Hand-over note: painting robot for rail depot booths

I visited a regional rail authority that is refitting the paint booths in its wagon depots. Painters now spray door frames and box sections by hand, in solvent vapour. The authority wants a floor-standing six-axis robot arm to carry the spray gun. It buys by open tender, and other depots may order from the same contract. Plan for 300 arms a year.

What the tender will ask:
- Payload 10 kg at a reach of 2035 mm, first axis to wrist. The load's centre lies up to 200 mm ahead of the tool flange and 100 mm off its axis.
- Swing of 300° about the plinth. Main axes at 100°/s or more, wrist axes at 300°/s or more, each moving alone.
- Return to a taught point within 1 mm.
- The last 400 mm of the arm, without gun, must pass a round opening of 350 mm and roll inside it.
- Fit for a zone 1 solvent atmosphere, with approval to IEC 60079. The outside is wiped with thinner, so no cable or air line may run along the outside of the arm.
- Ready within 10 minutes of switching on.
- Arm no heavier than 430 kg: the depot hoists lift 500 kg, and their lifting frame takes 70.
- Cable harness changed with the arm on its plinth.

What is already there:
- Plinths with four M20 anchors on a 464 mm square.
- Guns on brackets for an ISO 9409-1-50-4-M6 flange. We may specify new bracket angles.
- 380 V three-phase, 3.9 kVA for each robot. The control cabinet stands outside the booth.
- Clean air at 2 bar in 10 mm tube, up to 250 l/min for each robot.

Price carries 60% of the tender score. To win, the arm without its cabinet should cost us no more than €18,000 to make. Processes and suppliers are open.

**Design reasoning**

**What the stretched arm asks**

1. The worst static case is the arm level at full reach. With the load 200 mm ahead of the flange, I estimate 1,220 N m at the shoulder (J2) and 345 N m at the elbow (J3), to be confirmed by weighing. At the wrist, 98 N × 0.32 m gives 31 N m about J5, and 98 N × 0.1 m gives 10 N m about J6.

2. The links are 340 mm from J1 forward to J2, 830 mm to J3, then 230 mm up and 834 mm along the forearm. 340 + 830 + √(230² + 834²) = 2,035 mm. J3 needs 60° upward from a forearm 15° above level to straighten the arm; it has 70°.

**Keeping sparks from the vapour**

3. Flameproof motors would each need a heavy case, and every brake, encoder and plug its own protection. I use ordinary servo motors inside housings flushed with clean air and then held above booth pressure. The castings are needed anyway, so this also serves the price.

4. Two throttled inlets pass 100 l/min each. One line ends in the J2 motor cover. The other feeds a tube to the front of the forearm, because air would not flush those dead ends by itself. A flow switch must prove 150 l/min for five minutes: 750 litres, or five times an estimated 150-litre volume. That leaves nothing over, so the volume must be taken from the model and the time set to it.

5. The harness runs inside, through guard tubes of 52 mm bore at J1 and 39 mm at J3. Leads into the arm part at couplers behind a shoulder cover. None is over 19 mm across, so they pass the tubes one by one, made up. The free length at J3 is 0.73 m, so 100° of travel twists it 137° a metre.

**A wrist that enters a 350 mm opening**

6. A motor and gearbox at the wrist are 268 mm long. Along J5, which leans 60° to the forearm, they would take 268 × sin 60° = 232 mm to one side, and the opening has 175 mm. Three sets at the wrist would also add 10.2 kg × 9.81 × 0.865 m = 87 N m to J3. I put all three in a box above the elbow and run three shafts forward. The rolling wrist then sweeps 292 mm.

7. Spur pairs of 22 and 50 teeth drive three nested members, and bevel pairs carry J5 and J6 round the corner. J6 stands square to J5. This leaves a blind cone: the flange never comes nearer than 30° to the forearm's line. A gun bracket angled by 60° covers strokes near that line.

8. The three wrist drives are identical, for price and spares. Each wheel gets 1.91 N m × 20 × 50/22 = 87 N m, or 72 after losses. Each coupling carries 32 N m and is rated for 60.

**Torque at each joint**

| Axis | Needed, static | Drive gives, rated | Source |
|---|---|---|---|
| J1 | none; acceleration only | 970 N m | 8.3 N m × 147, less losses |
| J2 | 1,220 N m | 1,500 N m | 11.5 N m × 156, less losses |
| J3 | 345 N m | 430 N m | 3.2 N m × 160, less losses |
| J4 | 33 N m | 48 N m | wheel limit 72 N m |
| J5 | 31 N m | 45 N m | wheel limit 72 N m |
| J6 | 10 N m | 20 N m | wheel limit 72 N m |

The wrist figures are for the load alone.

9. J1 to J3 use bought cycloidal reducers, rated 1,176, 1,570 and 490 N m, whose own bearings carry the links. J1 and J3 are hollow for the harness, so their motors stand beside the axis and drive through a pinion. J2's motor stands on its axis, and the harness passes on the other side. At rest, J1's bearing sees about 1,220 + 158 kg × 9.81 × 0.34 m = 1,750 N m before the turret's own weight, against 3,920. If J2 gave its full peak of 3,700 N m, the arm it speeds up would also press harder on J2's axis. With the arm's mass centred 1,220 / (158 × 9.81) = 0.79 m ahead of J2, the bearing would then see up to about 3,700 × (1 + 0.34 / 0.79) = 5,290 N m. So J2's drive is capped at 2,400 N m, which makes 3,430 here and slower starts. The turret with its covers and J2's drive weighs some 110 kg; even if it all hung at J2, it would add only 370. J1 turning at 120°/s adds an outward pull of 158 kg × 1.13 m × (2.09/s)² = 780 N, at least 0.29 m above the reducer: 230 N m, more than the 120 left. So J2's cap must drop further while J1 turns, and the reducer's maker must confirm the short-time limit before release.

10. Sixteen M10 screws hold the J2 reducer: 16 × 40 kN × 0.12 × 0.1105 m = 8,500 N m, over twice even the uncapped peak of 3,700 N m. A steel ring spreads their pull over the aluminium motor flange.

**Iron below the elbow, aluminium beyond it**

11. The base is grey iron; turret and upper arm are ductile iron. An aluminium arm of the same section would bend 2.4 times as far. Beyond the elbow, J3 has only 85 N m to spare, or 10 kg at 0.865 m, so housing, tube and wrist bodies are aluminium. So are the large covers, for the 430 kg limit.

**Stopping a runaway axis**

12. J1 has a 25 mm pin in the turret and a padded block in the base. They meet at 166.4°, beyond the working ±165°. Peak torque puts 2,450 / 0.163 = 15 kN on the pin. Acting 12.5 mm below the turret, that bends it to 122 MPa. But at 120°/s the stretched arm also brings at least ½ × 158 kg × (1.13 m × 2.09/s)² = 440 J, or 29 kN on average over a 15 mm pad, and the peak will bend the pin. It is meant to bend and then be changed, but nothing shows yet that the arm stops, so this need is missed. Before release, pads, pin and block must be worked out for the blow and crash-tested; the model doesn't have such a stop yet. The block slides out to the rear, so pin and pads are changed on the plinth. J2 and J3 have polyurethane pads too, whose own blows are still to be calculated.

**Making 300 a year**

- Base, turret, upper arm and nine aluminium pieces: sand casting. 300 a year would not repay die-casting tools of this size. It asks for about 1.5° of draft, 3 mm of stock on milled faces and walls mostly 6 to 12 mm thick.
- Collar, nose, hubs, shafts and guard tubes: turned. The wrist's seal lands are hardened and ground for PTFE lips that stand thinner.
- Spur gears: hobbed, case-hardened and ground. Bevel gears are bought to drawing.
- Wrist cap, hatch, motor plate and stop blocks: milled.
- Flat plates and clamp rings: cut by laser. Gaskets: cut by knife, since FKM gives off toxic gas under a laser.
- Pads and coupler holder: sawn from polyurethane strip.
- Bought: motors with brakes and encoders, reducers, planetary gearboxes, couplings, bearings, seals, Ex glands, switches and valve.

**Assembly and service**

1. Bolt the J1 reducer into the base, lower the turret on it, then fit stop block and J1 motor.
2. Fit the J2 reducer and motor, then the upper arm.
3. Centre the turret lid on the arm's cable sleeve, ream lid and turret together and dowel them.
4. Fit the J3 drive and its stop, the elbow housing and the forearm tube.
5. Build the wrist gears in the collar on a bench, slide them in, and screw on the shimmed wrist.
6. Slide in the plate with the three wrist drives, turning the shafts until the couplings enter.
7. Pull in the harness, fill the grease, close the covers, test for leaks and set the zeros with a pin gauge.

**Check against the brief**

- Payload and reach: met statically, 10 kg at 2,035 mm, on estimated masses. J1's bearing stays within its rating under J2's capped torque; with J1 turning as well, it may not, so the cap must drop.
- Swing: met, 330° against 300°. Stopping J1 in a crash at full speed: missed; pads, pin and block are still to be worked out and crash-tested.
- Speed: to be tested. The ratios give 110°/s or more on the main axes and 360°/s at the wrist, each alone, but lifting the stretched arm at full speed takes 1,220 × 1.92 = 2.3 kW from a 1.8 kW motor. That is a moment's peak: from level to upright at 100°/s takes 1,220 J in 0.9 s, or 1.7 kW with the gears' losses, and at most 9.4 of the motor's 11.5 N m. The maker's torque curve, then the test, must show that it gives this torque at 2,600 rpm.
- Return within 1 mm: to be tested. Estimated play of 0.12° in J5's spur and bevel gears is 0.7 mm at the load. J4's spur gears add 0.5 mm, and gearboxes and main axes more, so the sum can pass 1 mm. Backlash must be cut, or every point approached from one side.
- Opening: met, 292 mm of 350.
- Zone 1 approval: to be tested. None of the robot's own cables or air lines runs along the outside of the arm, but the gun's paint hose is clamped there with an earth wire in it, and no way inside is drawn for gun air. The authority must say whether its ban covers the hose, and whether its guns need air; if either is so, the wrist needs a hollow core. The supply lines end at the rear of the base.
- Ready in 10 minutes: five minutes of flushing by design, to be tested.
- Thinner: the wrist's PTFE seals stand it; paint and polyurethane pads are to be tried with it.
- Air: met, 200 l/min of 250.
- Mass: met, 386 kg of 430 by my parts estimate. The 370 kg specified must be corrected.
- Harness change on the plinth: provided for, to be tried.
- Plinth and flange: met, four 22 mm holes for M20 on a 464 mm square, and the ISO 9409-1-50-4-M6 pattern.
- Supply: to be tested. The motors' ratings add up to 5.9 kW, so 3.9 kVA relies on their not all working at full power together. The controller must cap their sum, which isn't set yet.
- Cost: not costed, so the €18,000 isn't shown; parts and work must be priced before the tender. Sand castings, ordinary motors and identical wrist drives serve it.

Weak spots that remain are the blind cone, whose 60° bracket must still be tried, a speed limit when all three wrist axes turn at once, and J3 pads that can be changed only with the forearm off.

design.py (build123d, millimetres) builds the pieces and their assembly, and ends with product, the parts list, where each made piece names the folder of its shop programs. Its other words: bodies: what moves as one, the first standing still; joins: how the copies of a body hold; joints: a tree, each at 0 in the pose drawn; couples: gears, screws, belts and cables; cables: drawn only; order: each copy with the way it comes from, and how far; show: about six seconds of the product at work; stands: false if it is held, hung or bolted down; mounted: what a wall, door or bench holds; yearly: how many are made in a year; spec: the ratings, loads, sizes and flows of such a product; drives: what moves each axis; tools: tool points with their payload; unit: two parts of one bought reducer or screw; tolerances: datums, sizes and fits that matter, by piece. Part 1 of 6:

FILE: design.py
"""Six-axis painting robot, 10 kg at 2035 mm, with purged housings and a cranked bevel-gear wrist."""

import math
from functools import cache
from typing import NamedTuple

from build123d import *


J2_AHEAD, J2_HEIGHT, UPPER_ARM = 340, 590, 830
RISE, FOREARM = 230, 834  # elbow to the forearm's axis, and along it to the wrist point
PITCH = 15
WRIST_ANGLE, CRANK, FLANGE_FACE = 60, 42, 103  # J4 to J5; along J5 to J6; along J6 to the tool

# ---- Shop practice
DRAFT = math.tan(math.radians(1.5))
STOCK = 3  # on cast faces that are machined
FIT, BIG_FIT = 0.04, 0.15  # off a spigot or shaft that slides in: to 100 across, and beyond
TIGHT = 0.01  # off the bore of a ball bearing's seat and off a key; on a shaft whose bearing is pressed on
PRESS = 0.03  # between a shaft and the keyed hub that is pressed on it
LAND = 0.5  # a faced seat stands so far over the casting round it
SPOT = 1.5  # the depth of a spot face in the cast skin, under a screw's head
DOWEL_SLOT = 3  # a slot is so much longer than its dowel is thick
DIAMOND = (0.35, 0.75)  # half the diagonals, in diameters, of the rhombus that leaves a diamond pin its two lands
LEAD = 0.5  # lead-in chamfer
GASKET, GAP = 1.5, 1.2  # free and squeezed
THREAD = {3: 0.5, 4: 0.7, 5: 0.8, 6: 1, 8: 1.25, 10: 1.5, 12: 1.75, 16: 2}
CLEARANCE = {3: 3.4, 4: 4.5, 5: 5.5, 6: 6.6, 8: 9, 10: 11, 12: 13.5}
CAP_HEAD = {3: (5.5, 2.5), 4: (7, 3), 5: (8.5, 4), 6: (10, 5), 8: (13, 6), 10: (16, 8), 12: (18, 10)}  # across, key
BUTTON_HEAD = {3: (5.7, 2), 4: (7.6, 2.5), 5: (9.5, 3), 6: (10.5, 4)}
KEYWAY = {5: (5, 3, 2.3), 6: (6, 3.5, 2.8), 8: (7, 4, 3.3)}  # DIN 6885 width: height, in shaft, in hub
CIRCLIP = {15: (14.3, 1, 3.6, 2.2), 30: (28.6, 1.5, 5, 3.5), 32: (30.3, 1.5, 5.2, 3.6), 50: (47, 2, 6.9, 5.1)}  # DIN 471 shaft: groove, thickness, lug, width
SHIM, SHIM_T = {15: 21, 17: 24, 20: 28, 30: 42, 32: 45}, 1  # DIN 988 shaft: across
WAVE = {28: (27.6, 23, 0.3, 1.4, 3.4, 40), 35: (34.6, 29, 0.4, 1.7, 3.8, 60)}  # wave washer for a seat: across, bore, sheet, fitted and free height, N
STEEL_DENSITY = 0.00785  # grams to the cubic millimetre
SERRATED = {5: (9, 0.6), 6: (10, 0.7), 8: (13, 0.8)}  # washer for a screw: across, thickness


def sliding(d):
    return d - (FIT if d <= 100 else BIG_FIT)


def unit(angle):
    return math.cos(math.radians(angle)), math.sin(math.radians(angle))


def polar(r, angle):
    return r * unit(angle)[0], r * unit(angle)[1]


def ring(d, count, first=0):
    return [polar(d / 2, first + 360 * k / count) for k in range(count)]


def corners(x, y, centre=(0, 0)):
    return [(centre[0] + i * x, centre[1] + j * y) for i, j in ((1, 1), (-1, 1), (-1, -1), (1, -1))]


def heading(angle):
    """A direction in the arm's plane, above level."""
    return Vector(unit(angle)[0], 0, unit(angle)[1])


def shifted(frame, x=0, y=0, z=0, spin=0, flip=False):
    return Plane(frame.location * Pos(x, y, z) * Rot(0, 0, spin) * Rot(180 * flip, 0, 0))


# ---- Frames: each piece is drawn in one of them, with z along its axis
FLOOR = Plane.XY
NEAR = Plane((J2_AHEAD, 0, J2_HEIGHT), (1, 0, 0), (0, -1, 0))  # J2, toward the chevron cover
FAR = shifted(NEAR, flip=True)  # J2, toward its motor
HEAD = shifted(NEAR, y=UPPER_ARM)  # J3, on the upper arm
ELBOW = shifted(HEAD, spin=PITCH)  # J3, on the forearm
ROLL = Plane(ELBOW.from_local_coords((FOREARM, RISE, 0)), heading(PITCH + 90), heading(PITCH))  # J4, at the wrist point
BEND = Plane(ROLL.origin, heading(PITCH + 90 - WRIST_ANGLE), heading(PITCH + 180 - WRIST_ANGLE))  # J5
TOOL = Plane(BEND.from_local_coords((0, 0, -CRANK)), BEND.z_dir, BEND.x_dir)  # J6


def within(frame, plane):
    """A plane as the piece that is drawn in frame sees it."""
    return Plane(frame.location.inverse() * plane.location)


def facing(frame, r, angle, z):
    """A plane on a round face about the frame's z, looking out."""
    return Plane(frame.location * Rot(0, 0, angle) * Pos(r, 0, z) * Rot(0, 90, 0))


# ---- Bought drives
class Motor(NamedTuple):
    frame: float
    pilot: float
    circle: float
    screw: int
    shaft: float
    reach: float
    key: int
    length: float
    flange: float
    plug: float


class Reducer(NamedTuple):
    carrier: float  # pilot of the output
    body: float  # pilots of the case
    flange: float
    under: float  # the flange's faces, from the output face
    over: float
    hollow: float
    hub: float  # of the input
    circle: float  # of the output's threads


J1_MOTOR = Motor(130, 110, 145, 8, 22, 43, 6, 205, 12, 26)
J2_MOTOR = J1_MOTOR._replace(length=225)
J3_MOTOR = Motor(80, 70, 90, 6, 19, 35, 6, 165, 8, 18)
WRIST_MOTOR = Motor(60, 50, 70, 4, 14, 30, 5, 176, 8, 16)
J1_REDUCER = Reducer(176, 199, 250, 26, 72, 66, 86, 140)
J2_REDUCER = Reducer(176, 202, 238, 62, 84, 0, 40, 140)
J3_REDUCER = Reducer(130, 160, 190, 30, 60, 50, 66, 112)
PILOT = 5  # length of a reducer's pilot
GEARBOX_D, GEARBOX_LENGTH, GEARBOX_PILOT, GEARBOX_CIRCLE, GEARBOX_RATIO = 60, 92, 40, 52, 20
J1_GEARS, J3_GEARS, WRIST_GEARS = (2, 88, 22), (1.5, 96, 24), (1.5, 50, 22)  # module, wheel, pinion
J1_RATIO, J2_RATIO, J3_RATIO = 36.75, 156, 40  # of the cycloidal stages
J1_OFFSET, J3_OFFSET, SHAFT_OFFSET = (m * (a + b) / 2 for m, a, b in (J1_GEARS, J3_GEARS, WRIST_GEARS))
BACKLASH, WRIST_BACKLASH, BEVEL_BACKLASH = 0.06, 0.03, 0.01  # off each gear's teeth: ahead of a reducer, behind one, and lapped and set by shims
B6806, B6902, B6002, B6003, B6004 = (30, 42, 7), (15, 28, 7), (15, 32, 9), (17, 35, 10), (20, 42, 12)  # ball bearings: bore, outside, width
B16004, B16006 = (20, 42, 8), (30, 55, 9)
B3902 = (15, 28, 10)  # two rows, 3.4 kN static: it bears a wrist pinion's peak force, and is slim enough to go in past the wheels
ROLL_BEARING, BEND_BEARING = (55, 120, 15, 65, 105, 5), (35, 95, 15, 45, 83, 4)  # crossed rollers, with screw circles and size
BASE_SEAL, J1_SEAL, J2_SEAL, J3_SEAL = (250, 280, 15), (60, 80, 8), (40, 62, 7), (45, 62, 8)  # lip seals: shaft, bore, width
DUCT_SEAL, ELBOW_SEAL, ROLL_SEAL, BEND_SEAL, TOOL_SEAL = (100, 120, 12), (130, 150, 10), (150, 170, 8), (75, 95, 8), (30, 47, 7)

# ---- Base, in FLOOR
FOOT, FOOT_TOP, SOLE, FOOT_CORNER = 265, 30, 10, 36
PAD_FROM, ANCHORS, ANCHOR_D = (55, 185), corners(232, 232), 22  # for M20 anchors
FLOOR_DOWELS = [(185, 246), (185, -246)]
BASE_R, BASE_SIDE, BASE_REAR, FLANK_FROM, REAR_HALF = 298, 264, 314, -8, 156
BASE_SHOULDER, BASE_TOP, BASE_BEVEL, BASE_WALL = 266, 292, 24, 10
PANEL, PANEL_Z, PANEL_DEPTH = 270, (42, 230), 4  # the sunk panel in each flank
FRONT_SEAT, REAR_SEAT, SEAT_TOP, PLATE_Z = 253, 303, 242, 128
SIDE_PLATE, WINDOW, PLATE_T = (280, 220), (228, 168), 4
FLOOR_HOLE, FLOOR_PLATE, FLOOR_T, FLOOR_SEAT = 380, 430, 3, SOLE - LAND
TRACK_R, TRACK_Z, WELL_R, WELL_Z, WELL_UNDER = 195, 272, 136, 226, 206
STOP_R, STOP_FOOT, STOP_BLOCK = 168, (113, 110, 16), (38, 24, 24)  # the foot lies in a channel that is open to the rear, and the block stands on its inner end
STOP_CHANNEL, STOP_GUTTER = (171, 10.5), (102, 52, 38)  # length and corner; the bounds and depth of the gutter cast under it, for the pin to drop into
STOP_PIN, STOP_GROOVE = (25, 23, 36), (21, 6.1, 26)  # across, out of the turret, in it; floor, width and place of the groove for its set screw
J1_TUBE = (60, 52, 100, 6, 378)  # outside, bore, flange, its thickness, top

# ---- Turret and its lid, in FLOOR
TURRET_Z, RIM_Z, TURRET_R, TURRET_WALL, RIM_R = WELL_Z + J1_REDUCER.over, 503, 209, 10, 184
DECK_Z, DECK_R, DECK_FRONT, GEAR_ROOM, PINION_ROOM = 359, 134, 114, (186, 339), (56, 305.5)
J1_TEETH = (318, 336)
LID_TOP, LID_BEVEL, LID_FRONT, LID_WALL, LID_SEAT, RIM_FRONT = 640, 28, 146, 7, 517.5, 184
LID_CIRCLE, LID_ANGLES, LID_CHORD = 196, (80, 110, 140, 170, 190, 220, 250, 263, 280), [(LID_FRONT - 13, y) for y in (110, 48, -48, -110)]
LID_SPACER = (8, 14, GAP)  # in the gasket at each screw, so that the lid stands on metal
TROUGH, TROUGH_LEAN = (-153, 27), 72  # where the upper arm leans back into the lid
BACK_BLOCK, BACK_BLOCK_EAR, BACK_BLOCK_AT = (37, 124, 84), 13, (167.5, -52)  # width, length, length between its ears
DUCT_Y, DUCT_FROM, DUCT_TOP, DUCT_BEVEL = (-212, -154), -58, 597, 18
DUCT_ROOM = (DUCT_FROM + LID_WALL, J2_AHEAD - 100)  # the duct is hollow between the pockets of the screws too
EYE_AT, EYE_SEAT, LID_FLAT, CHEEK = (124, -189), 36, 190, (40, 205, 13, 634)
LID_PAD, RING_NOTCH = (64, 14, 3, (36, -165)), (-52, 188, 26, 16)  # on the lid's top; angle, middle, length and width
RIM_EYE, DRUM_EYE = (242, 95), (100, 10)  # radius and angle; along the drum, and over it
RING_R, RING_Z, RING_WALL, RING_ROOM = 152, (154, 215), 17, 133  # in NEAR
DRUM_R, DRUM_Z, DRUM_WALL, DRUM_ROOM = 150, (24, 160), 50, 132  # in FAR
RIB, RIB_Y = [(120, 303), (208, 303), (392, 462), (340, 497), (120, 497)], (62, 152)
WEB_FROM, WEB_UNDER, WEB_BACK, WEB_FILLET = DRUM_Z[0] + 4, 482, 202, 12  # a web ties the drum's flange to the rim, and rounds the crotch over the rib
WEB = [(RIB[0][0], WEB_UNDER), (260, WEB_UNDER), (WEB_BACK, 540), (WEB_BACK, RIM_Z - LAND, WEB_FILLET), (RIB[0][0], RIM_Z - LAND)]
BRACKET, BRACKET_Y = [(202, 396), (312, 396), (362, 436), (202, 436)], (-176, -130)
STAY = [(203, -174), (262, -135), (185, -70), (160, -95)]
MARK_PLATE, MARK_AT = (108, 35), (256, 415)
DOG_ANGLE, DOG_Z, DOG_R, DOG_FACE = 100, (-16, 64), 182, 14
FORE_STOP, BACK_STOP, FORE_LEVER, BACK_LEVER = 116.5, 66.5, 166, 136  # where J2 meets its buffers
CHEVRON_TOP, CHEVRON_R, DISH, DISH_Z, SECTOR = 245, 126, (90, 75), 234, (50, 5)
CHEVRON = [(22, 0), (-46, 80), (-68, 56), (-20, 0), (-68, -56), (-46, -80)]
J2_MOTOR_Z, MOTOR_COVER = 110, [(149, 161.2), (146, 262), (121, 358)]
J2_FLANGE_Z, J2_CLAMP_RING, J2_GREASE_ROOM = 90, (240, 196, 4), (164, 82)  # the ring spreads the pull of the case screws over the aluminium

# ---- Upper arm and elbow cover, in NEAR and HEAD
ARM_Z, ARM_HALF, ARM_CORNER, ARM_WALL = (-20, 150), (93, 83), 22, 7
ARM_MID = sum(ARM_Z) / 2
HUB_R, HUB_SEAT, HUB_WALL, HUB_MOUTH, SLEEVE_SEAT = 148, 12, 34, 170, 140
ARM_PAD, ARM_PORTS = (232, 484, 66, 5), [(-35, 483), (35, 483), (-35, 135), (35, 135)]
HEAD_R, HEAD_SEAT, HEAD_DECK, HEAD_MOUTH, HEAD_FACE = 108, 30, 84, 94, 153
J3_ROOM, J3_PINION_ROOM, J3_TEETH = (152, 66), (46, 37), (48, 63)
SLEEVE_D = 204
KEYHOLE_HALF, KEYHOLE_END, KEYHOLE_CORNER = 78, 286, 60
J3_TUBE = (45, 39, 84, 5, 96)
COVER_LOW, COVER_HIGH, COVER_BEVEL, COVER_WALL = 240, 294, 27, 6
TONGUE, RAMP, ELBOW_DISH = (62, 172, 196), (30, 245), (63, 6)
ARM_LUG = (60, -186, 36, 14)  # for the clamp of a paint hose
J3_STOPS, FINGER, FINGER_R, FINGER_END = (-101.5, 72), (20, 16), 89, -57  # the finger of the J3 stop runs in a track of the knuckle
FINGER_FOOT, FINGER_TRACK = (64, 165, 12), (78, 102.5, -59)  # width, end and thickness; radii and floor

# ---- Elbow housing, in ELBOW
BOX = [(-120, 132), (132, 132), (226, 212), (226, 280), (169, 346), (-120, 346)]
BOX_HALF, BOX_BEVEL, BOX_WALL, BOX_REAR, BOX_MID, BOX_END = 120, 27, 7, -62, 239, -198
NOSE, NOSE_WALL, NOSE_BORE = 228, 208, 140
LEDGE, LEDGE_FROM, LEDGE_TO, MOTOR_PLATE = 122, 77, 96, (150, 188, 12)
KNUCKLE_R, KNUCKLE_Z, KNUCKLE_WALL, KNUCKLE_ROOM = 109, (-88, -24), -46, 94
CLAMP_RING = (134, 88, 4)  # spreads the pull of the carrier screws over the aluminium
KNUCKLE_PORTS, KNUCKLE_FLOOR = [polar(84.5, a) for a in (42, 138)], -32  # they hold the casting on the mill, and are plugged
NECK = [(-58, 60), (68, 60), (84, 108, 60), (179, 153), (179, 185), (-58, 185)]
NECK_WALL, NECK_ROOM = 12, (KNUCKLE_Z[0] + 13, KNUCKLE_Z[1] - 9)  # the neck is hollow from the knuckle to the box
NECK_FLARE = [(110, -56, 80, -85, 5), (136, BOX_REAR - 2, 128, -94, 8)]  # the neck spreads into the box's floor; height, rear, front, outer side and corner
NECK_FILLET = 18  # between the neck's inner side and that floor
BOX_PANEL, BOX_PANEL_DEPTH = [(52, 181, 4), (124, 181, 6), (186, 234, 6), (186, 266, 6), (151, 306, 6), (52, 306, 4)], 1.5  # sunk in each side
GROOVES = corners(47, 106)
REAR = Plane(ELBOW.from_local_coords((BOX_REAR, BOX_MID, 0)), ROLL.x_dir, -ROLL.z_dir)

# ---- Forearm tube, collar and spur gears, in ROLL
TUBE_HALF, TUBE_TOP, TUBE_BEVELS, TUBE_WALL, FLUTE = 81, 74, (47, 22), 7, (54, 30, 10)
TUBE_Z, FLARE = (NOSE - FOREARM, -201), (-286, -260)
COLLAR_R, COLLAR_FRONT, COLLAR_SEAT, COLLAR_CIRCLE = 108, -117, -166, 192
COLLAR_ANGLES = (27, 80, 157.5)  # of its screws, each side of the top
COLLAR_PANEL, COLLAR_PANEL_AT = (36, 40, 1.5), (-146, 8)  # sunk in the flat on its right side: length, width and depth; along and across
CASE_D, CASE_BORE, GEARS_FRONT, SLOT = 176, 150, -172, 22
GEARS_REAR = GEARS_FRONT - 3 * SLOT
BEARING_PLATE = (GEARS_REAR - 16, GEARS_REAR - 1)
SHAFT_ANGLES = (0, 120, 240)  # of the drive shafts of J4, J6 and J5, whose gears stand in this order
PLATE_FACE = LEDGE - MOTOR_PLATE[2] - FOREARM
JAWS, JAW_HUB, JAW_GAP, SPIDER = (55, 32), (36, 20, 30), 18, (27, 14)  # jaw coupling: across and inside; neck, its length, hub; bore and width
COUPLING = (PLATE_FACE + 5, PLATE_FACE + 5 + 2 * JAW_HUB[2] + JAW_GAP)
LANCE_AT, LANCE = (-50, 0), (10, 1, 410)  # takes the purge air to the far end of the tube
ROLL_Z, HUB_FACE, HUB_END = -143, -116, -195

# ---- Wrist, in ROLL, BEND and TOOL
BIG_BEVEL, SMALL_BEVEL, MITRE = (2, 54, 30, 13), (2, 44, 30, 14), (2, 24, 45, 10)  # module, teeth, cone, face
WRIST_FLANGE, WRIST_BORE, WRIST_CONE = (150, 10), 116, [(63.5, -93), (44, -56)]
BOSS_R, BOSS_Z, SLAB, SLAB_Z, CAP_TOP = 66, 11, (-62, 48, 65), (62, 116), 126
BOSS_FACE = 2 * BOSS_R - 13
BEND_Z, BEND_SEAT, BEND_FACE, MITRE_Z = 20, 8, 10, (16, 37)
HORN = [((58, 13), (-58, 13), 58), ((58.5, 7), (-50, -30), 55), ((60, 3.5), (-20, -62), 50), ((63, 0.5), (22, -81), 45), ((69, -1), (69, -83), 41)]
NOSE_Z, NOSE_R, THROAT = (66, 93), 41, 54
HATCH, HATCH_T = (-20, 75, 35), 6
HATCH_AT = Plane(ROLL.from_local_coords((-60, 0, 0)), ROLL.z_dir, -ROLL.x_dir)
FLANGE_D, FLANGE_T = 63, 9  # ISO 9409-1-50-4-M6
FLANGE_AT = shifted(TOOL, spin=180 / MITRE[1])

# ---- Connector plate, cable bushes, earth tags and battery board
FRONT_AT = Plane((FRONT_SEAT, 0, PLATE_Z), (0, 1, 0), (1, 0, 0))
SERVICE_AT = Plane((-REAR_SEAT, 0, PLATE_Z), (0, -1, 0), (-1, 0, 0))
SERVICE_T = 6
SERVICE_FACE = GAP + SERVICE_T
# The cabinet's cables come in by Ex glands, and are plugged to the harness on the socket plate, inside the purged base.
SOCKETS, SOCKET_HOLE, SOCKET_FLANGE, SOCKET_PITCH, SOCKET_BACK, PLUG_END = [(-72, 42), (6, 42)], 53, 63.5, 49.2, 20, 66  # MS3102 and MS3106, shell 36
GLANDS = {"Power": (SOCKETS[0], 32, 36, 46, 24), "Signal": (SOCKETS[1], 25, 29, 42, 12), "Switch": ((92, -66), 16, 20, 34, 9)}  # place, thread, spanner, height, way
GLAND_THREAD, GLAND_NUT, FINE = 15, 4, 1.5
SOCKET_PLATE, SOCKET_PILLARS, SOCKET_PILLAR, ENCODER_WAY = (150, 104, (-33, 28)), [(-33, 72), (-100, -2), (34, -2)], 70, (-33, -6)
SOCKETS_AT = shifted(SERVICE_AT, z=GAP - SOCKET_PILLAR - PLATE_T)
AIR_IN, AIR_OUT, SWITCH_AT, EARTH_AT = [(66, 66), (98, 66)], (84, 22), (92, -28), (56, -62)
BOOTH_EARTH_AT = (-EARTH_AT[0], EARTH_AT[1])  # the terminal on the outside, for the booth's bonding wire
FITTING_THREAD, FITTING_SEAL = 14, (12.7, 18, 1.5)
EXHAUST, EXHAUST_SEAL = (24, 20, 16, 32), (24.7, 32, 2)  # thread, its length, passage, spanner
FLOW_SWITCH, VALVE_LENGTH, SWITCH_LENGTH = 70, 36, 48
GUIDE_AT, GUIDE_PILLAR, BUSH_WIDTH = [(0, 55), (0, -55)], 25, 10
# Bore, and the way for the leads. They turn freely in a guide, and the grips lie so far apart that no axis twists them by 180 degrees
# a metre: for J1 from the socket plate round a loop in the base to the turret; for J2 the 1 m from the lid's ring to the clip in the
# upper arm; for J3 the 0.73 m from that clip over a loop in the elbow cover to the far end of the guard tube.
BUSHES = {"Encoder grip": (26, 19), "J1 cable guide": (J1_TUBE[1], 46), "J1 cable grip": (J1_TUBE[1], 42), "J2 cable guide": (88, 42),
          "J3 cable guide": (J3_TUBE[1], 31), "J3 cable grip": (J3_TUBE[1], 30)}
CLIP_WIDTH, CLIP_TAB, CLIP_WALL, CLIP_REACH, LOOP_Z = 15, 3, 3, 28, 222
CLIPS = {"J2 cable grip": (36, (0, -218, 0), SOCKET_PILLAR), "Arm cable guide": (34, (29, -30, HEAD_DECK), GUIDE_PILLAR)}  # bore; foot in HEAD and length of its pillar
# The harness parts behind the chevron cover, each lead at a coupler of its own. One by one the sockets slide out of their holder and
# back through the lid's duct, the bushes and the J1 guard tube, so the lid comes off and the harness is changed made up.
BREAK_AT, HOLDER, HOLDER_END = shifted(NEAR, z=RING_Z[0] + RING_WALL + 2), (16, 99, 51), (-24, -125)  # thickness, length and height
HOLDER_SCREWS, COUPLER_LENGTH, COUPLER_GRIP = (-66, -119), 40, 0.4
COUPLERS = {  # its bore in the holder, and the places of its axis along and above the seat
    "Harness": (18, corners(12, 12, (-92, HOLDER[2] / 2))), "Encoder": (14, corners(9, 12, (-45, HOLDER[2] / 2))),
    "Air": (10, [(-92, HOLDER[2] / 2)]), "Earth": (8, [(-45, HOLDER[2] / 2)]),
}
TAG_T, TAG_LENGTH, TOOTHED_T, EARTH_ON_RING = 1.5, 20, 0.6, polar(J3_REDUCER.circle / 2, 60)
EARTHS = {  # each on a bare face, with y along its tag
    "Plate": shifted(SERVICE_AT, *EARTH_AT, GAP, spin=180, flip=True), "Base": shifted(FLOOR, *polar(62, 200), WELL_UNDER, spin=290, flip=True),
    "Turret": shifted(FLOOR, 70, -10, DECK_Z, spin=180), "Arm": shifted(HEAD, -55, -10, HEAD_DECK, spin=180),
    "Forearm": shifted(ELBOW, *EARTH_ON_RING, KNUCKLE_WALL - CLAMP_RING[2], spin=150, flip=True),
    "Booth": shifted(SERVICE_AT, *BOOTH_EARTH_AT, SERVICE_FACE, spin=180),
}
BOARD, BOARD_AT, BOARD_HOLES, STANDOFF = (110, 70, 1.6), (-35, -46), corners(50, 30), 10
BOARD_PLUGS, BOARD_TRUNK, BOARD_CELLS = [(x, y) for y in (24, -24) for x in (-30, -6, 18)], (41, 0), [(-20, 9.5), (-20, -9.5)]

# ---- Grease ways. Each reducer has a drain low on its output side, and two ports on its input side, one of them at the top.
# It is filled from the drain until the top port runs, and flushed from the other port to the drain, so that the grease crosses it
J1_GREASE, J2_GREASE, J3_GREASE = (322, (90, 154)), [polar(77, a) for a in (-90, 0)], [polar(68, 90), polar(58, 150)]  # J1's lead through ribs to the outside
GREASE_WAY, GREASE_RIB, DRAIN_ANGLE = 10, 22, -90
J1_DRAIN = (40, WELL_Z + 13)  # from the well to the base's left side
J2_DRAIN, J3_DRAIN = (polar(reducer.circle / 2, DRAIN_ANGLE) for reducer in (J2_REDUCER, J3_REDUCER))  # through the carriers, between two of their screws
CAP_GREASE, COLLAR_GREASE = [(-30, 22), (30, 22)], facing(ROLL, COLLAR_R, -55, -187)


# ---- Features. Each works on the part that is being built.
CUT, KEEP = Mode.SUBTRACT, Mode.INTERSECT


def outline(points, inset=0):
    """A sketch through corners (x, y) or (x, y, radius), given anticlockwise; inset moves every side in."""
    spots = [Vector(p[0], p[1]) for p in points]
    ways = [(b - a).normalized() for a, b in zip(spots, spots[1:] + spots[:1])]
    turns = []
    for k, p in enumerate(points):
        a, b = ways[k - 1], ways[k]
        corner = spots[k] + Vector(-a.Y - b.Y, a.X + b.X) * (inset / (1 + a.dot(b)))
        r = max(p[2] - math.copysign(1, a.cross(b).Z) * inset, 1) if len(p) > 2 else 0
        half = math.radians(a.get_angle(b)) / 2
        middle = corner + (b - a).normalized() * (r / math.cos(half) - r) if r else corner
        turns.append((corner - a * r * math.tan(half), middle, corner + b * r * math.tan(half)))
    edges = []
    for (start, middle, end), after in zip(turns, turns[1:] + turns[:1]):
        if (end - start).length > 1e-6:
            edges.append(Edge.make_three_point_arc(start, middle, end))
        if (after[0] - end).length > 1e-6:
            edges.append(Edge.make_line(end, after[0]))
    return Face(Wire(edges))


def oblong(width, height, r=0, centre=(0, 0), inset=0):
    return outline([(*p, r) if r else p for p in corners(width / 2, height / 2, centre)], inset)


def disc(d, centre=(0, 0)):
    return Face(Wire.make_circle(d / 2, Plane((*centre, 0))))


def hexagon(across):
    return outline(ring(across / unit(30)[0], 6))


def bowed(*points):
    """A sketch of lines and arcs: a corner (x, y, radius) is reached by an arc about the origin."""
    edges = []
    for a, b in zip(points, points[1:] + points[:1]):
        start, end = Vector(a[0], a[1]), Vector(b[0], b[1])
        sweep = (math.degrees(math.atan2(end.Y, end.X) - math.atan2(start.Y, start.X))) % 360
        edges.append(Edge.make_three_point_arc(start, start.rotate(Axis.Z, sweep / 2), end) if len(b) > 2 else Edge.make_line(start, end))
    return Face(Wire(edges))


def sector(r0, r1, a0, a1, more=0):
    """The sketch of part of a ring; more moves both its ends out, parallel to themselves."""
    runs = [[polar(r, a) for a in (a0 - math.degrees(math.asin(more / r)), (a0 + a1) / 2, a1 + math.degrees(math.asin(more / r)))] for r in (r0, r1)]
    outer, inner = runs[1], runs[0][::-1]
    return Face(Wire([Edge.make_three_point_arc(*outer), Edge.make_line(outer[2], inner[0]), Edge.make_three_point_arc(*inner), Edge.make_line(inner[2], outer[0])]))


def notch(spot, half, angle=None, reach=45):
    """The sketch of a screw pocket: round about the screw, open toward angle."""
    angle = math.degrees(math.atan2(spot[1], spot[0])) if angle is None else angle
    return Pos(*spot) * Rot(0, 0, angle) * outline([(-half, -half, half - 0.5), (reach, -half), (reach, half), (-half, half, half - 0.5)])


def pad(sketch, z0, z1, at=Plane.XY, mode=Mode.ADD):
    extrude(at.offset(z0) * sketch, amount=z1 - z0, dir=at.z_dir, mode=mode)


def stack(*levels, at=Plane.XY, mode=Mode.ADD):
    """A ruled loft through (z, sketch)."""
    loft([at.offset(z) * sketch for z, sketch in levels], ruled=True, mode=mode)


def turn(profile, at=Plane.XY, mode=Mode.ADD):
    """A revolve of (radius, z) about the plane's z."""
    section = Face(Wire.make_polygon([at.from_local_coords((r, 0, z)) for r, z in profile]))
    revolve(section, Axis(at.origin, at.z_dir), mode=mode)


def rod(d, z0, z1, at=Plane.XY, mode=Mode.ADD):
    pad(disc(d), z0, z1, at, mode)


class Bore(NamedTuple):
    name: str
    d: float
    mouth: float
    floor: float
    at: Plane = Plane.XY
    lead: float = 0


def seat(*sizes):
    """A bore that something fits, with its lead-in."""
    return Bore(*sizes)._replace(lead=LEAD)


def bore(*bores):
    for _, d, mouth, floor, at, lead in bores:
        r, way = d / 2, math.copysign(1, mouth - floor)
        rim = [(r, mouth - way * lead), (r + lead + 0.5, mouth + way * 0.5), (0, mouth + way * 0.5)] if lead else [(r, mouth), (0, mouth)]
        turn([(0, floor), (r, floor), *rim], at, CUT)


def pockets(spots, half, z0, z1, angles=None, mode=CUT, at=Plane.XY):
    """Screw pockets, drafted open from z0 toward z1; with a wall added to half, the humps that they leave inside."""
    for spot, angle in zip(spots, angles or [None] * len(spots)):
        stack((z0, notch(spot, half, angle)), (z1, notch(spot, half + abs(z1 - z0) * DRAFT, angle)), at=at, mode=mode)


def broken(profile, size=LEAD):
    """A turned profile, anticlockwise, with its square outside corners chamfered."""
    out = []
    for a, b, c in zip(profile[-1:] + profile[:-1], profile, profile[1:] + profile[:1]):
        before, after = Vector(b[0] - a[0], b[1] - a[1]), Vector(c[0] - b[0], c[1] - b[1])
        square = abs(before.dot(after)) < 1e-6 and before.cross(after).Z > 0
        if square and b[0] > 0 and min(before.length, after.length) > 2.5 * size:
            out += [(p.X, p.Y) for p in (Vector(*b) - before.normalized() * size, Vector(*b) + after.normalized() * size)]
        else:
            out.append(b)
    return out


def steps(*rows):
    """The corners of a stepped shaft or bore from (diameter, from, to)."""
    return [(d / 2, z) for d, z0, z1 in rows for z in (z0, z1)]


def bush(outside, inside=None):
    """The profile between two runs of steps, both given with z rising."""
    outer = steps(*outside)
    return outer + (steps(*inside)[::-1] if inside else [(0, outer[-1][1]), (0, outer[0][1])])


def groove(d, z, way):
    """A circlip's groove on a shaft of d, beyond the face at z that the circlip holds: (diameter, from, to)."""
    floor, thick = CIRCLIP[d][:2]
    return floor, *sorted((z, z + way * (thick + 0.1)))


def grooves(*rows):
    for d, z0, z1 in rows:
        turn(bush([(d + 8, z0, z1)], [(d, z0, z1)]), mode=CUT)


class Key(NamedTuple):
    shaft: float
    width: int
    length: float
    z: float  # its middle
    count: int = 1  # two lie opposite each other

    def at(self, frame):
        floor = Plane((self.shaft / 2 - KEYWAY[self.width][1], 0, self.z), (0, 0, 1), (1, 0, 0)).location
        return [frame.location * Rot(0, 0, 180 * k) * floor for k in range(self.count)]


def key_sketch(length, width):
    return oblong(length, width, width / 2)


def keyseats(*keys):
    for key in keys:
        for floor in key.at(Plane.XY):
            pad(key_sketch(key.length, key.width), 0, key.width, Plane(floor), CUT)


def keyway(bore, width, z0, z1, count=1):
    to = bore / 2 + KEYWAY[width][2]
    pad(oblong(count * to, width, centre=(to - count * to / 2, 0)), z0, z1, mode=CUT)


def flank(module, teeth, count, backlash):
    """(radius, half angle) along an involute tooth, from root to tip."""
    pitch = module * teeth / 2
    base, root, tip = pitch * unit(20)[0], pitch - 1.25 * module, pitch + module

    def involute(r):
        angle = math.acos(min(base / r, 1))
        return math.tan(angle) - angle

    half, low = (math.pi * module / 2 - backlash) / (2 * pitch) + involute(pitch), max(base, root)
    radii = [root] * (root < base) + [low + (tip - low) * k / (count - 1) for k in range(count)]
    return [(r, math.degrees(half - involute(r))) for r in radii]


def spur_sketch(module, teeth, backlash=BACKLASH):
    side, edges = flank(module, teeth, 3, backlash), []
    for k in range(teeth):
        rise, fall = ([Vector(*polar(r, 360 * k / teeth + way * a)) for r, a in side] for way in (-1, 1))
        for run in (rise, fall):
            edges += [Edge.make_line(a, b) for a, b in zip(run[:-3], run[1:])] + [Edge.make_three_point_arc(*run[-3:])]
        edges += [Edge.make_line(rise[-1], fall[-1]), Edge.make_line(fall[0], rise[0].rotate(Axis.Z, 360 / teeth))]
    return Face(Wire(edges))


# ---- Holes and screws
class Holes(NamedTuple):
    spots: list  # their mouths
    out: Vector  # the way out of the metal
    d: float
    depth: float
    kind: str = "drilled"  # or drilled blind, reamed, reamed blind, tapped, tapped through, counterbored


def holes(at, points, d, depth, kind="drilled"):
    return Holes([at.from_local_coords((*p, 0)) for p in points], at.z_dir, d, depth, kind)


def drill(*sets):
    for h in sets:
        r = h.d / 2
        profile = [(0, 0.5), (r, 0.5), (r, -h.depth), (0, -h.depth)]
        if h.kind == "tapped":
            core, end = r - THREAD[h.d] / 2, -h.depth - 2 * THREAD[h.d]
            profile[3:] = [(core, -h.depth), (core, end), (0, end - core * math.tan(math.radians(20)))]
        if "blind" in h.kind:
            profile[3:] = [(0, -h.depth - r * math.tan(math.radians(31)))]
        tool = Solid.revolve(Face(Wire.make_polygon([(x, 0, z) for x, z in profile])), 360, Axis.Z)
        add([Plane(spot, z_dir=h.out) * tool for spot in h.spots], mode=CUT)


class Bolts(NamedTuple):
    """A set of screws whose heads bear at z of frame, on the side way, and that pass through grip before their thread."""

    frame: Plane
    z: float
    way: int
    points: list
    d: int
    grip: float
    length: float
    kind: str = "ISO4762"
    bonds: bool = False  # the first stands on a serrated washer, which bites through the paint and earths the cover

    def places(self):
        return [shifted(self.frame, *p, self.z + (self.way * SERRATED[self.d][1] if self.bonds and not k else 0), flip=self.way < 0).location for k, p in enumerate(self.points)]

    def holes(self, frame, below, d, depth, kind="drilled", back=False):
        found = holes(within(frame, self.frame).offset(self.z - self.way * below), self.points, d, depth, kind)
        return found._replace(out=found.out * (-self.way if back else self.way))

    def clear(self, frame, depth=None, below=0):
        return self.holes(frame, below, CLEARANCE[self.d], depth or self.grip)

    def clear_from_joint(self, frame, gap=0):
        return self.holes(frame, self.grip - gap, CLEARANCE[self.d], self.grip - gap + 0.5, back=True)

    def sunk(self, frame, depth):
        return self.holes(frame, -depth, CAP_HEAD[self.d][0] + 1, depth, "counterbored")

    def spot_faces(self, frame, d):
        return self.holes(frame, -SPOT, d, SPOT, "counterbored")

    def tapped(self, frame, through=None):
        depth = through or math.ceil(self.length - self.grip + 1.5 * THREAD[self.d])
        return self.holes(frame, self.grip, self.d, depth, "tapped through" if through else "tapped")


class Dowels(NamedTuple):
    """Pins across the joint at z of frame. They are pressed half their length into the piece named, and stand out on the side way."""

    frame: Plane
    z: float
    way: int
    points: list
    d: int
    length: float
    piece: str
    slotted: bool = False  # the second of two stands in a slot along their line, so their distance is free
    diamond: bool = False  # the free half is relieved toward the pilot, so its distance from the pilot is free

    def places(self):
        return [shifted(self.frame, x, y, self.z - self.way * self.length / 2, math.degrees(math.atan2(y, x)) * self.diamond, self.way < 0).location for x, y in self.points]

    def slot_ends(self):
        """The mouth and the floor of a blind slot, along z of the pins' frame."""
        return self.z, self.z + self.way * (self.length / 2 + 1)

    def slot(self):
        first, second = self.points
        width, angle = self.d + 2 * TIGHT, math.degrees(math.atan2(second[1] - first[1], second[0] - first[0]))
        return Pos(*second) * Rot(0, 0, angle) * oblong(self.d + DOWEL_SLOT, width, width / 2)

    def seats(self, frame):
        found = holes(within(frame, self.frame).offset(self.z), self.points, self.d, self.length / 2 + 1, "reamed blind")
        return found._replace(out=found.out * self.way)

    def mates(self, frame, through=None):
        found = self._replace(points=self.points[:1] if self.slotted else self.points).seats(frame)
        return found._replace(out=-found.out, **({"depth": through, "kind": "reamed"} if through else {}))


J1_MOTOR_AT = shifted(FLOOR, -J1_OFFSET, 0, DECK_Z, spin=90, flip=True)
J2_MOTOR_AT = shifted(FAR, z=J2_MOTOR_Z, spin=90, flip=True)
J3_MOTOR_AT = shifted(HEAD, 0, -J3_OFFSET, HEAD_DECK, spin=-90, flip=True)
J1_AT, J2_AT, J3_AT = FLOOR.offset(WELL_Z), FAR.offset(-HUB_SEAT), HEAD.offset(HEAD_SEAT - J3_REDUCER.over)
SHAFTS = [polar(SHAFT_OFFSET, a) for a in SHAFT_ANGLES]
GEARBOXES_AT = [shifted(ROLL, *p, PLATE_FACE) for p in SHAFTS]
WRIST_MOTORS_AT = [shifted(at, z=-GEARBOX_LENGTH, spin=180) for at in GEARBOXES_AT]
MARK_FACE = Plane((MARK_AT[0], BRACKET_Y[0], MARK_AT[1]), (1, 0, 0), (0, -1, 0))
LID_SPOTS = [polar(LID_CIRCLE, a) for a in LID_ANGLES] + LID_CHORD
LID_PINS = [polar(LID_CIRCLE, 125), (LID_CHORD[0][0], 0)]
LID_WAYS = [*LID_ANGLES, *[0] * len(LID_CHORD), None, 0]
STOP_AT, BACK_BLOCK_ON = shifted(FLOOR, -STOP_R, 0, TRACK_Z), shifted(FLOOR, *BACK_BLOCK_AT, RIM_Z)
DRIVE_SHAFTS = [shifted(ROLL, *p, spin=a + 180 + a * WRIST_GEARS[1] / WRIST_GEARS[2] + 180 / WRIST_GEARS[2]) for p, a in zip(SHAFTS, SHAFT_ANGLES)]
WASHER_T, SHAFT_SHORT = 2, 0.5  # a shaft ends so far short of the hub that its end washer clamps
CORE_END = BEARING_PLATE[0] - 4
PLATE_SPOTS = [(x, y) for x in (-128, -43, 43, 128) for y in (-98, 98)] + [(-128, 0), (128, 0)]
ELBOW_SPOTS = [polar(100, a) for a in (0, 60, 120, 180)] + [(x * k, y) for x, y in ((69, -135), (56, -256)) for k in (1, -1)]
ELBOW_WAYS = [0, 60, 120, 180, 0, 180, -40, 220]
BOARD_SPOTS = [(BOARD_AT[0] + x, BOARD_AT[1] + y) for x, y in BOARD_HOLES]
CLIP_FEET = {name: shifted(HEAD, *foot) for name, (_, foot, _) in CLIPS.items()}
CLIPS_AT = {name: CLIP_FEET[name].offset(pillar) for name, (_, _, pillar) in CLIPS.items()}


def socket_spots(centre=(0, 0)):
    return corners(SOCKET_PITCH / 2, SOCKET_PITCH / 2, centre)


def motor_bolts(motor, at, length):
    return Bolts(at, -motor.flange, -1, ring(motor.circle, 4, 45), motor.screw, motor.flange, length)


def encoder_spots(motor):
    return [(0, 0.27 * motor.frame * k) for k in (1, -1)]


def encoder_bolts(motor, at, motors=((0, 0),)):
    return Bolts(at, -0.8 * motor.length - 10, -1, [(x + u, y + v) for x, y in motors for u, v in encoder_spots(motor)], 3, 10, 16)


def end_bolts(frame, z, way, points=((0, 0),)):
    """A screw that draws its washer against the hub's face at z."""
    return Bolts(frame, z + way * WASHER_T, way, list(points), 5, WASHER_T + SHAFT_SHORT, 12)


# Cap screws are class 12.9 and button heads 10.9. All screws and plugs are set with a thread locker that also seals
BOLTS = {
    "Floor plate screw": Bolts(FLOOR, FLOOR_SEAT - GAP - FLOOR_T, -1, ring(406, 10, 18), 6, FLOOR_T + GAP, 12, "ISO7380", True),
    "Front plate screw": Bolts(FRONT_AT, GAP + PLATE_T, 1, PLATE_SPOTS, 6, GAP + PLATE_T, 14, "ISO7380", True),
    "Connector plate screw": Bolts(SERVICE_AT, SERVICE_FACE, 1, PLATE_SPOTS, 6, SERVICE_FACE, 16, "ISO7380"),
    "J1 carrier screw": Bolts(FLOOR, WELL_UNDER, -1, ring(J1_REDUCER.circle, 9, 20), 12, WELL_Z - WELL_UNDER, 40),
    "J1 tube screw": Bolts(FLOOR, WELL_UNDER - J1_TUBE[3], -1, ring(84, 4, 45), 5, J1_TUBE[3], 16),
    "Stop block screw": Bolts(STOP_AT, 0, 1, corners(14, 41, (-68, 0)), 10, STOP_FOOT[2], 30),
    "J2 stop screw": Bolts(BACK_BLOCK_ON, BACK_BLOCK_EAR, 1, [(-2.5, 52), (-2.5, -52)], 8, BACK_BLOCK_EAR, 25),
    "J3 stop screw": Bolts(HEAD, ARM_Z[0] + 7, -1, corners(22, 20, (0, -133)), 6, FINGER_FOOT[2] - 7, 16),
    "J1 case screw": Bolts(FLOOR, DECK_Z, 1, [polar(116.5, 360 / 14 * k) for k in range(-5, 6) if k], 8, DECK_Z - TURRET_Z, 80),
    "J1 motor screw": motor_bolts(J1_MOTOR, J1_MOTOR_AT, 25),
    "Lid screw": Bolts(FLOOR, LID_SEAT - SPOT, 1, LID_SPOTS, 8, LID_SEAT - SPOT - RIM_Z, 25, bonds=True),
    "Mark plate screw": Bolts(MARK_FACE, PLATE_T, 1, corners(41, 9), 5, PLATE_T, 12, "ISO7380"),
    "Chevron cover screw": Bolts(NEAR, RING_Z[1] + 11, 1, [polar(142, a) for a in range(60, 301, 60)], 6, 11, 20, bonds=True),
    # At 40 kN each and a friction of 0.12 these hold 8500 N m, more than twice the peak of J2.
    "J2 case screw": Bolts(FAR, J2_FLANGE_Z + J2_CLAMP_RING[2], 1, ring(221, 16, 11.25), 10, J2_FLANGE_Z + J2_CLAMP_RING[2] - DRUM_WALL, 60),
    "J2 motor screw": motor_bolts(J2_MOTOR, J2_MOTOR_AT, 25),
    "Motor cover screw": Bolts(FAR, DRUM_Z[1] + 14, 1, ring(281, 8), 6, 14, 25, bonds=True),
    "J2 carrier screw": Bolts(NEAR, HUB_WALL, 1, ring(J2_REDUCER.circle, 12, 15), 12, HUB_WALL - HUB_SEAT, 40),
    "Sleeve screw": Bolts(NEAR, SLEEVE_SEAT + 4, 1, ring(188, 6), 5, 4, 12),
    "J3 case screw": Bolts(HEAD, HEAD_DECK, 1, [polar(87, a) for a in range(-45, 226, 30)], 6, HEAD_DECK - HEAD_SEAT, 70),
    "J3 motor screw": motor_bolts(J3_MOTOR, J3_MOTOR_AT, 16),
    "Elbow cover screw": Bolts(HEAD, HEAD_FACE + 15, 1, ELBOW_SPOTS, 5, 15, 25, bonds=True),
    "J3 carrier screw": Bolts(ELBOW, KNUCKLE_WALL - CLAMP_RING[2], -1, ring(J3_REDUCER.circle, 12, 15), 8, 16 + CLAMP_RING[2], 35),
    "J3 tube screw": Bolts(ELBOW, KNUCKLE_WALL - J3_TUBE[3], -1, ring(70, 4, 45), 4, J3_TUBE[3], 12),
    "Knuckle cover screw": Bolts(ELBOW, KNUCKLE_Z[0] - GAP - 4, -1, ring(202, 6), 5, 4 + GAP, 16, bonds=True),
    "Rear cover screw": Bolts(REAR, 12, 1, GROOVES, 6, 12, 20, bonds=True),
    "Tube screw": Bolts(ROLL, NOSE_WALL - FOREARM, -1, corners(52, 59), 8, NOSE - NOSE_WALL, 35),
    "Motor plate screw": Bolts(ROLL, PLATE_FACE, -1, corners(22, 86, (18, 0)), 6, MOTOR_PLATE[2], 20),
    "Gearbox screw": Bolts(ROLL, PLATE_FACE + MOTOR_PLATE[2], 1, [(x + u, y + v) for x, y in SHAFTS for u, v in ring(GEARBOX_CIRCLE, 4, 45)], 4, MOTOR_PLATE[2], 20),
    "Wrist motor screw": Bolts(ROLL, PLATE_FACE - GEARBOX_LENGTH - WRIST_MOTOR.flange, -1, [(x + u, y + v) for x, y in SHAFTS for u, v in ring(WRIST_MOTOR.circle, 4, 45)], 4, WRIST_MOTOR.flange, 16),
    "Collar screw": Bolts(ROLL, COLLAR_SEAT, 1, [polar(COLLAR_CIRCLE / 2, a * k) for a in COLLAR_ANGLES for k in (1, -1)], 6, COLLAR_SEAT - TUBE_Z[1], 45),
    "Bearing plate screw": Bolts(ROLL, BEARING_PLATE[0] + 6, -1, ring((CASE_D + CASE_BORE) / 2, 6, 30), 5, 9, 20),
    "J4 ring screw": Bolts(ROLL, ROLL_Z + 9.6, 1, ring(ROLL_BEARING[4], 8, 22.5), 5, 9.6, 20),
    "J4 hub screw": Bolts(ROLL, HUB_FACE + 3, 1, ring(ROLL_BEARING[3], 8, 22.5), 5, 15, 25),
    "Wrist body screw": Bolts(ROLL, HUB_FACE + WRIST_FLANGE[1], 1, [polar(69, a * k) for a in (80, 112, 145) for k in (1, -1)], 5, WRIST_FLANGE[1], 18),
    "Wrist cap screw": Bolts(BEND, CAP_TOP - 6, 1, [(x, y) for x in (-48, 39) for y in (55, -55)], 5, CAP_TOP - 6 - SLAB_Z[1], 14),
    "J5 ring screw": Bolts(BEND, BEND_Z + 4.4, -1, ring(BEND_BEARING[4], 8, 22.5), 4, 10.6, 18),
    "J5 hub screw": Bolts(BEND, -8, -1, ring(BEND_BEARING[3], 8, 22.5), 4, BEND_Z + 8, 40),
    "Nose screw": Bolts(TOOL, NOSE_Z[1] - 5, 1, ring(71, 4, 45), 4, NOSE_Z[1] - 5 - NOSE_Z[0], 30),
    "Hatch screw": Bolts(HATCH_AT, HATCH_T - 4, 1, [(x, y * k) for x, y in ((-10, 20), (67, 27)) for k in (1, -1)], 4, HATCH_T - 4, 10),
    "J1 encoder screw": encoder_bolts(J1_MOTOR, J1_MOTOR_AT),
    "J2 encoder screw": encoder_bolts(J2_MOTOR, J2_MOTOR_AT),
    "J3 encoder screw": encoder_bolts(J3_MOTOR, J3_MOTOR_AT),
    "Wrist encoder screw": encoder_bolts(WRIST_MOTOR, ROLL.offset(PLATE_FACE - GEARBOX_LENGTH), SHAFTS),
    "Guide plate screw": Bolts(FLOOR, DECK_Z + GUIDE_PILLAR + PLATE_T, 1, GUIDE_AT, 5, PLATE_T, 10),
    "J1 pinion screw": Bolts(J1_MOTOR_AT, J1_MOTOR.reach + 3, 1, [(0, 0)], 6, 3, 16),
    "J3 pinion screw": Bolts(J3_MOTOR_AT, J3_MOTOR.reach + 3, 1, [(0, 0)], 6, 3, 16),
    "Coupling screw": end_bolts(ROLL, COUPLING[0] + JAW_HUB[2], 1, SHAFTS),
    "Drive shaft screw": end_bolts(ROLL, COUPLING[1] - JAW_HUB[2], -1, SHAFTS),
    "Core shaft screw": end_bolts(ROLL, CORE_END, -1),
    "Cross shaft screw": end_bolts(BEND, MITRE_Z[0] - CRANK, -1),
    "Flange shaft screw": end_bolts(FLANGE_AT, MITRE_Z[0], -1),
    "Socket screw": Bolts(SOCKETS_AT, -4, -1, [p for at in SOCKETS for p in socket_spots(at)], 4, 4, 10),
    "Socket plate screw": Bolts(SOCKETS_AT, 0, -1, SOCKET_PILLARS, 5, PLATE_T, 10),
    "Harness socket screw": Bolts(BREAK_AT, HOLDER[2], 1, [(HOLDER_END[0], y) for y in HOLDER_SCREWS], 5, HOLDER[2], 60, "ISO7380"),
    "Cable clip screw": Bolts(CLIPS_AT["J2 cable grip"], CLIP_TAB, 1, [(0, 0)], 5, CLIP_TAB, 10),

    "Cable guide screw": Bolts(CLIPS_AT["Arm cable guide"], CLIP_TAB, 1, [(0, 0)], 5, CLIP_TAB, 10),
    "Standoff screw": Bolts(SERVICE_AT, SERVICE_FACE, 1, BOARD_SPOTS, 3, SERVICE_T, 10, "ISO7380"),
    "Board screw": Bolts(SERVICE_AT, GAP - STANDOFF - BOARD[2], -1, BOARD_SPOTS, 3, BOARD[2], 6, "ISO7380"),
    **{f"{name} earth screw": Bolts(at, TAG_T + TOOTHED_T, 1, [(0, 0)], 5, TAG_T + TOOTHED_T + under, 8 + under)
       for name, at in EARTHS.items() for under in [CLAMP_RING[2] * (name == "Forearm")]},
}
# A pilot centres each joint between links, and a dowel clocks it. Two dowels each set the wrist body and its cap, which carry
# the bearings of the bevel gears; their holes and slots are cut in the set-ups that bore the seats. The holes of the lid's two are
# reamed through lid and turret together. The reducers, whose holes their maker places, carry diamond pins
DOWELS = {
    "J1 carrier dowel": Dowels(FLOOR, WELL_Z, -1, [(J1_REDUCER.circle / 2, 0)], 10, 24, "J1 carrier", diamond=True),
    "J1 case dowel": Dowels(FLOOR, TURRET_Z, 1, [(116.5, 0)], 8, 20, "J1 reducer", diamond=True),
    "Lid dowel": Dowels(FLOOR, RIM_Z, 1, LID_PINS, 8, 24, "Turret"),
    "J2 stop dowel": Dowels(BACK_BLOCK_ON, 0, 1, [(0, 25), (0, -25)], 8, 20, "Turret", slotted=True),
    "J2 case dowel": Dowels(FAR, DRUM_WALL, -1, [(110.5, 0)], 8, 20, "J2 reducer", diamond=True),
    "J2 carrier dowel": Dowels(NEAR, HUB_SEAT, 1, [(J2_REDUCER.circle / 2, 0)], 10, 24, "J2 carrier", diamond=True),
    "J3 case dowel": Dowels(HEAD, HEAD_SEAT, 1, [(0, 87)], 6, 20, "J3 reducer", diamond=True),
    "J3 carrier dowel": Dowels(ELBOW, HEAD_SEAT - J3_REDUCER.over, -1, [(J3_REDUCER.circle / 2, 0)], 8, 20, "J3 carrier", diamond=True),
    "Tube dowel": Dowels(ROLL, TUBE_Z[0], 1, [(-66, 44)], 6, 20, "Elbow housing"),
    "Motor plate dowel": Dowels(ROLL, PLATE_FACE + MOTOR_PLATE[2], -1, [(18, 86), (18, -86)], 6, 20, "Elbow housing", slotted=True),
    "Collar dowel": Dowels(ROLL, TUBE_Z[1], 1, [(98, 0)], 6, 20, "Forearm tube"),
    "Bearing plate dowel": Dowels(ROLL, BEARING_PLATE[1], -1, ring((CASE_D + CASE_BORE) / 2, 2), 5, 20, "Collar", slotted=True),
    "Wrist body dowel": Dowels(ROLL, HUB_FACE, 1, ring(138, 2, 55), 5, 10, "J4 hub", slotted=True),
    "Wrist cap dowel": Dowels(BEND, SLAB_Z[1], 1, [(27, -58), (-27, 58)], 5, 10, "Wrist body", slotted=True),
    "Hand dowel": Dowels(BEND, BEND_SEAT, -1, [(BEND_BEARING[3] / 2, 0)], 4, 10, "J5 hub"),
}


def cut_slot(name, at=Plane.XY):
    pad(DOWELS[name].slot(), *DOWELS[name].slot_ends(), at, CUT)


# ---- Zero holes. Across each joint lie two, which the two pins of a setting gauge enter only at the axis's zero
def turret_radius(z):
    return TURRET_R - abs(z - RIM_Z) * math.tan(math.radians(1.2))


def base_inset(z):
    return (z - SOLE) * DRAFT


ZERO_PIN, ZERO_ANGLE, COLLAR_FLAT = (4, 6), 150, (COLLAR_R * unit(22.5)[0], -97.5)
ZEROS = {
    "Base": [facing(FLOOR, BASE_SIDE - base_inset(254), 90, 254)],
    "Turret": [facing(FLOOR, turret_radius(308), 90, 308), facing(NEAR, DRUM_R, ZERO_ANGLE, -38)],
    "Upper arm": [facing(NEAR, HUB_R - 1.5, ZERO_ANGLE, 0), facing(HEAD, HEAD_R + 0.5, ZERO_ANGLE, 42)],
    "Elbow housing": [facing(HEAD, KNUCKLE_R, ZERO_ANGLE, -34)],
    "Collar": [facing(ROLL, *COLLAR_FLAT, -132)],
    "Wrist body": [facing(ROLL, WRIST_FLANGE[0] / 2, COLLAR_FLAT[1], HUB_FACE + 5), facing(BEND, BOSS_R - 6.5, 90, 30)],
    "Hand": [facing(BEND, 57, 90, 0)],
    "Nose": [shifted(FLANGE_AT, 35.5, 0, NOSE_Z[1])],  # its mate is the pin hole of the tool flange
}


def zero_holes(piece, frame):
    return [holes(within(frame, at), [(0, 0)], *ZERO_PIN, "reamed blind") for at in ZEROS[piece]]


# ---- End stops. J1 to J3 meet polyurethane buffers 1.5 to 2 degrees beyond the controller's range
class Buffer(NamedTuple):
    size: tuple
    spots: list
    screw: int
    grip: float
    length: float
    seats: list

    def bolts(self, at=Plane.XY):
        return Bolts(at, self.grip, 1, self.spots, self.screw, self.grip, self.length, "ISO7380")


def arm_half(y):
    return ARM_HALF[0] + (ARM_HALF[1] - ARM_HALF[0]) * y / UPPER_ARM


def both_sides(frame, half):
    """The two faces across the frame's y."""
    return [Plane(frame.location * Rot(90 * k, 0, 0)).offset(half) for k in (-1, 1)]


J2_BUFFER = (32, 80, 25)
FORE_SEAT = Plane(NEAR.location * Rot(0, 0, 90 - DOG_ANGLE - FORE_STOP) * Pos(FORE_LEVER, -DOG_FACE - J2_BUFFER[2], sum(DOG_Z) / 2) * Rot(-90, 0, 0))
BACK_SEAT = Plane(NEAR.location * Rot(0, 0, BACK_STOP) * Pos(-arm_half(BACK_LEVER - J2_BUFFER[0] / 2) - J2_BUFFER[2], BACK_LEVER, -BACK_BLOCK_AT[1]) * Rot(0, 90, 90))
BUFFERS = {
    "J1 buffer": Buffer((STOP_BLOCK[0], 23, 15), [(12, 0), (-12, 0)], 4, 5, 12, both_sides(STOP_AT.offset(STOP_BLOCK[2] - 11.5), STOP_BLOCK[1] / 2)),
    "Buffer": Buffer(J2_BUFFER, [(0, 22), (0, -22)], 6, 7, 16, [FORE_SEAT, BACK_SEAT]),
    "J3 buffer": Buffer((18, 32, 16), [(0, 0)], 4, 5, 12, both_sides(shifted(HEAD, 0, 0.5 - FINGER_R, FINGER_END + 16, spin=90), FINGER[0] / 2)),
}


def buffer_holes(name):
    buffer = BUFFERS[name]
    top = Plane.XY.offset(buffer.size[2])
    return [holes(top, buffer.spots, BUTTON_HEAD[buffer.screw][0] + 0.9, buffer.size[2] - buffer.grip, "counterbored"), buffer.bolts().clear(Plane.XY)]


def buffer_threads(name, k, frame, through=None):
    return BUFFERS[name].bolts(BUFFERS[name].seats[k]).tapped(frame, through)


def buffer_piece(name):
    width, length, thickness = BUFFERS[name].size
    with BuildPart() as buffer:
        pad(oblong(width, length), 0, thickness)
        drill(*buffer_holes(name))
    return buffer.part


def make_j1_buffer():
    return buffer_piece("J1 buffer")


def make_buffer():
    return buffer_piece("Buffer")


def make_j3_buffer():
    return buffer_piece("J3 buffer")


def rearward(length, width, r, inset=0):
    """A sketch that runs from the stop block's inner face toward the rear of the base."""
    return oblong(length, width, r, ((STOP_BLOCK[0] - length) / 2, 0), inset)


def stop_channel(inset=0):
    return rearward(STOP_CHANNEL[0], STOP_FOOT[1], STOP_CHANNEL[1], inset)


def stop_foot():
    return rearward(*STOP_FOOT[:2], STOP_CHANNEL[1] + 1, FIT / 2)


def stop_upright():
    return oblong(STOP_BLOCK[0] - FIT, STOP_BLOCK[1])


def stop_block_holes():
    return [BOLTS["Stop block screw"].clear(STOP_AT), buffer_threads("J1 buffer", 0, STOP_AT, STOP_BLOCK[1])]
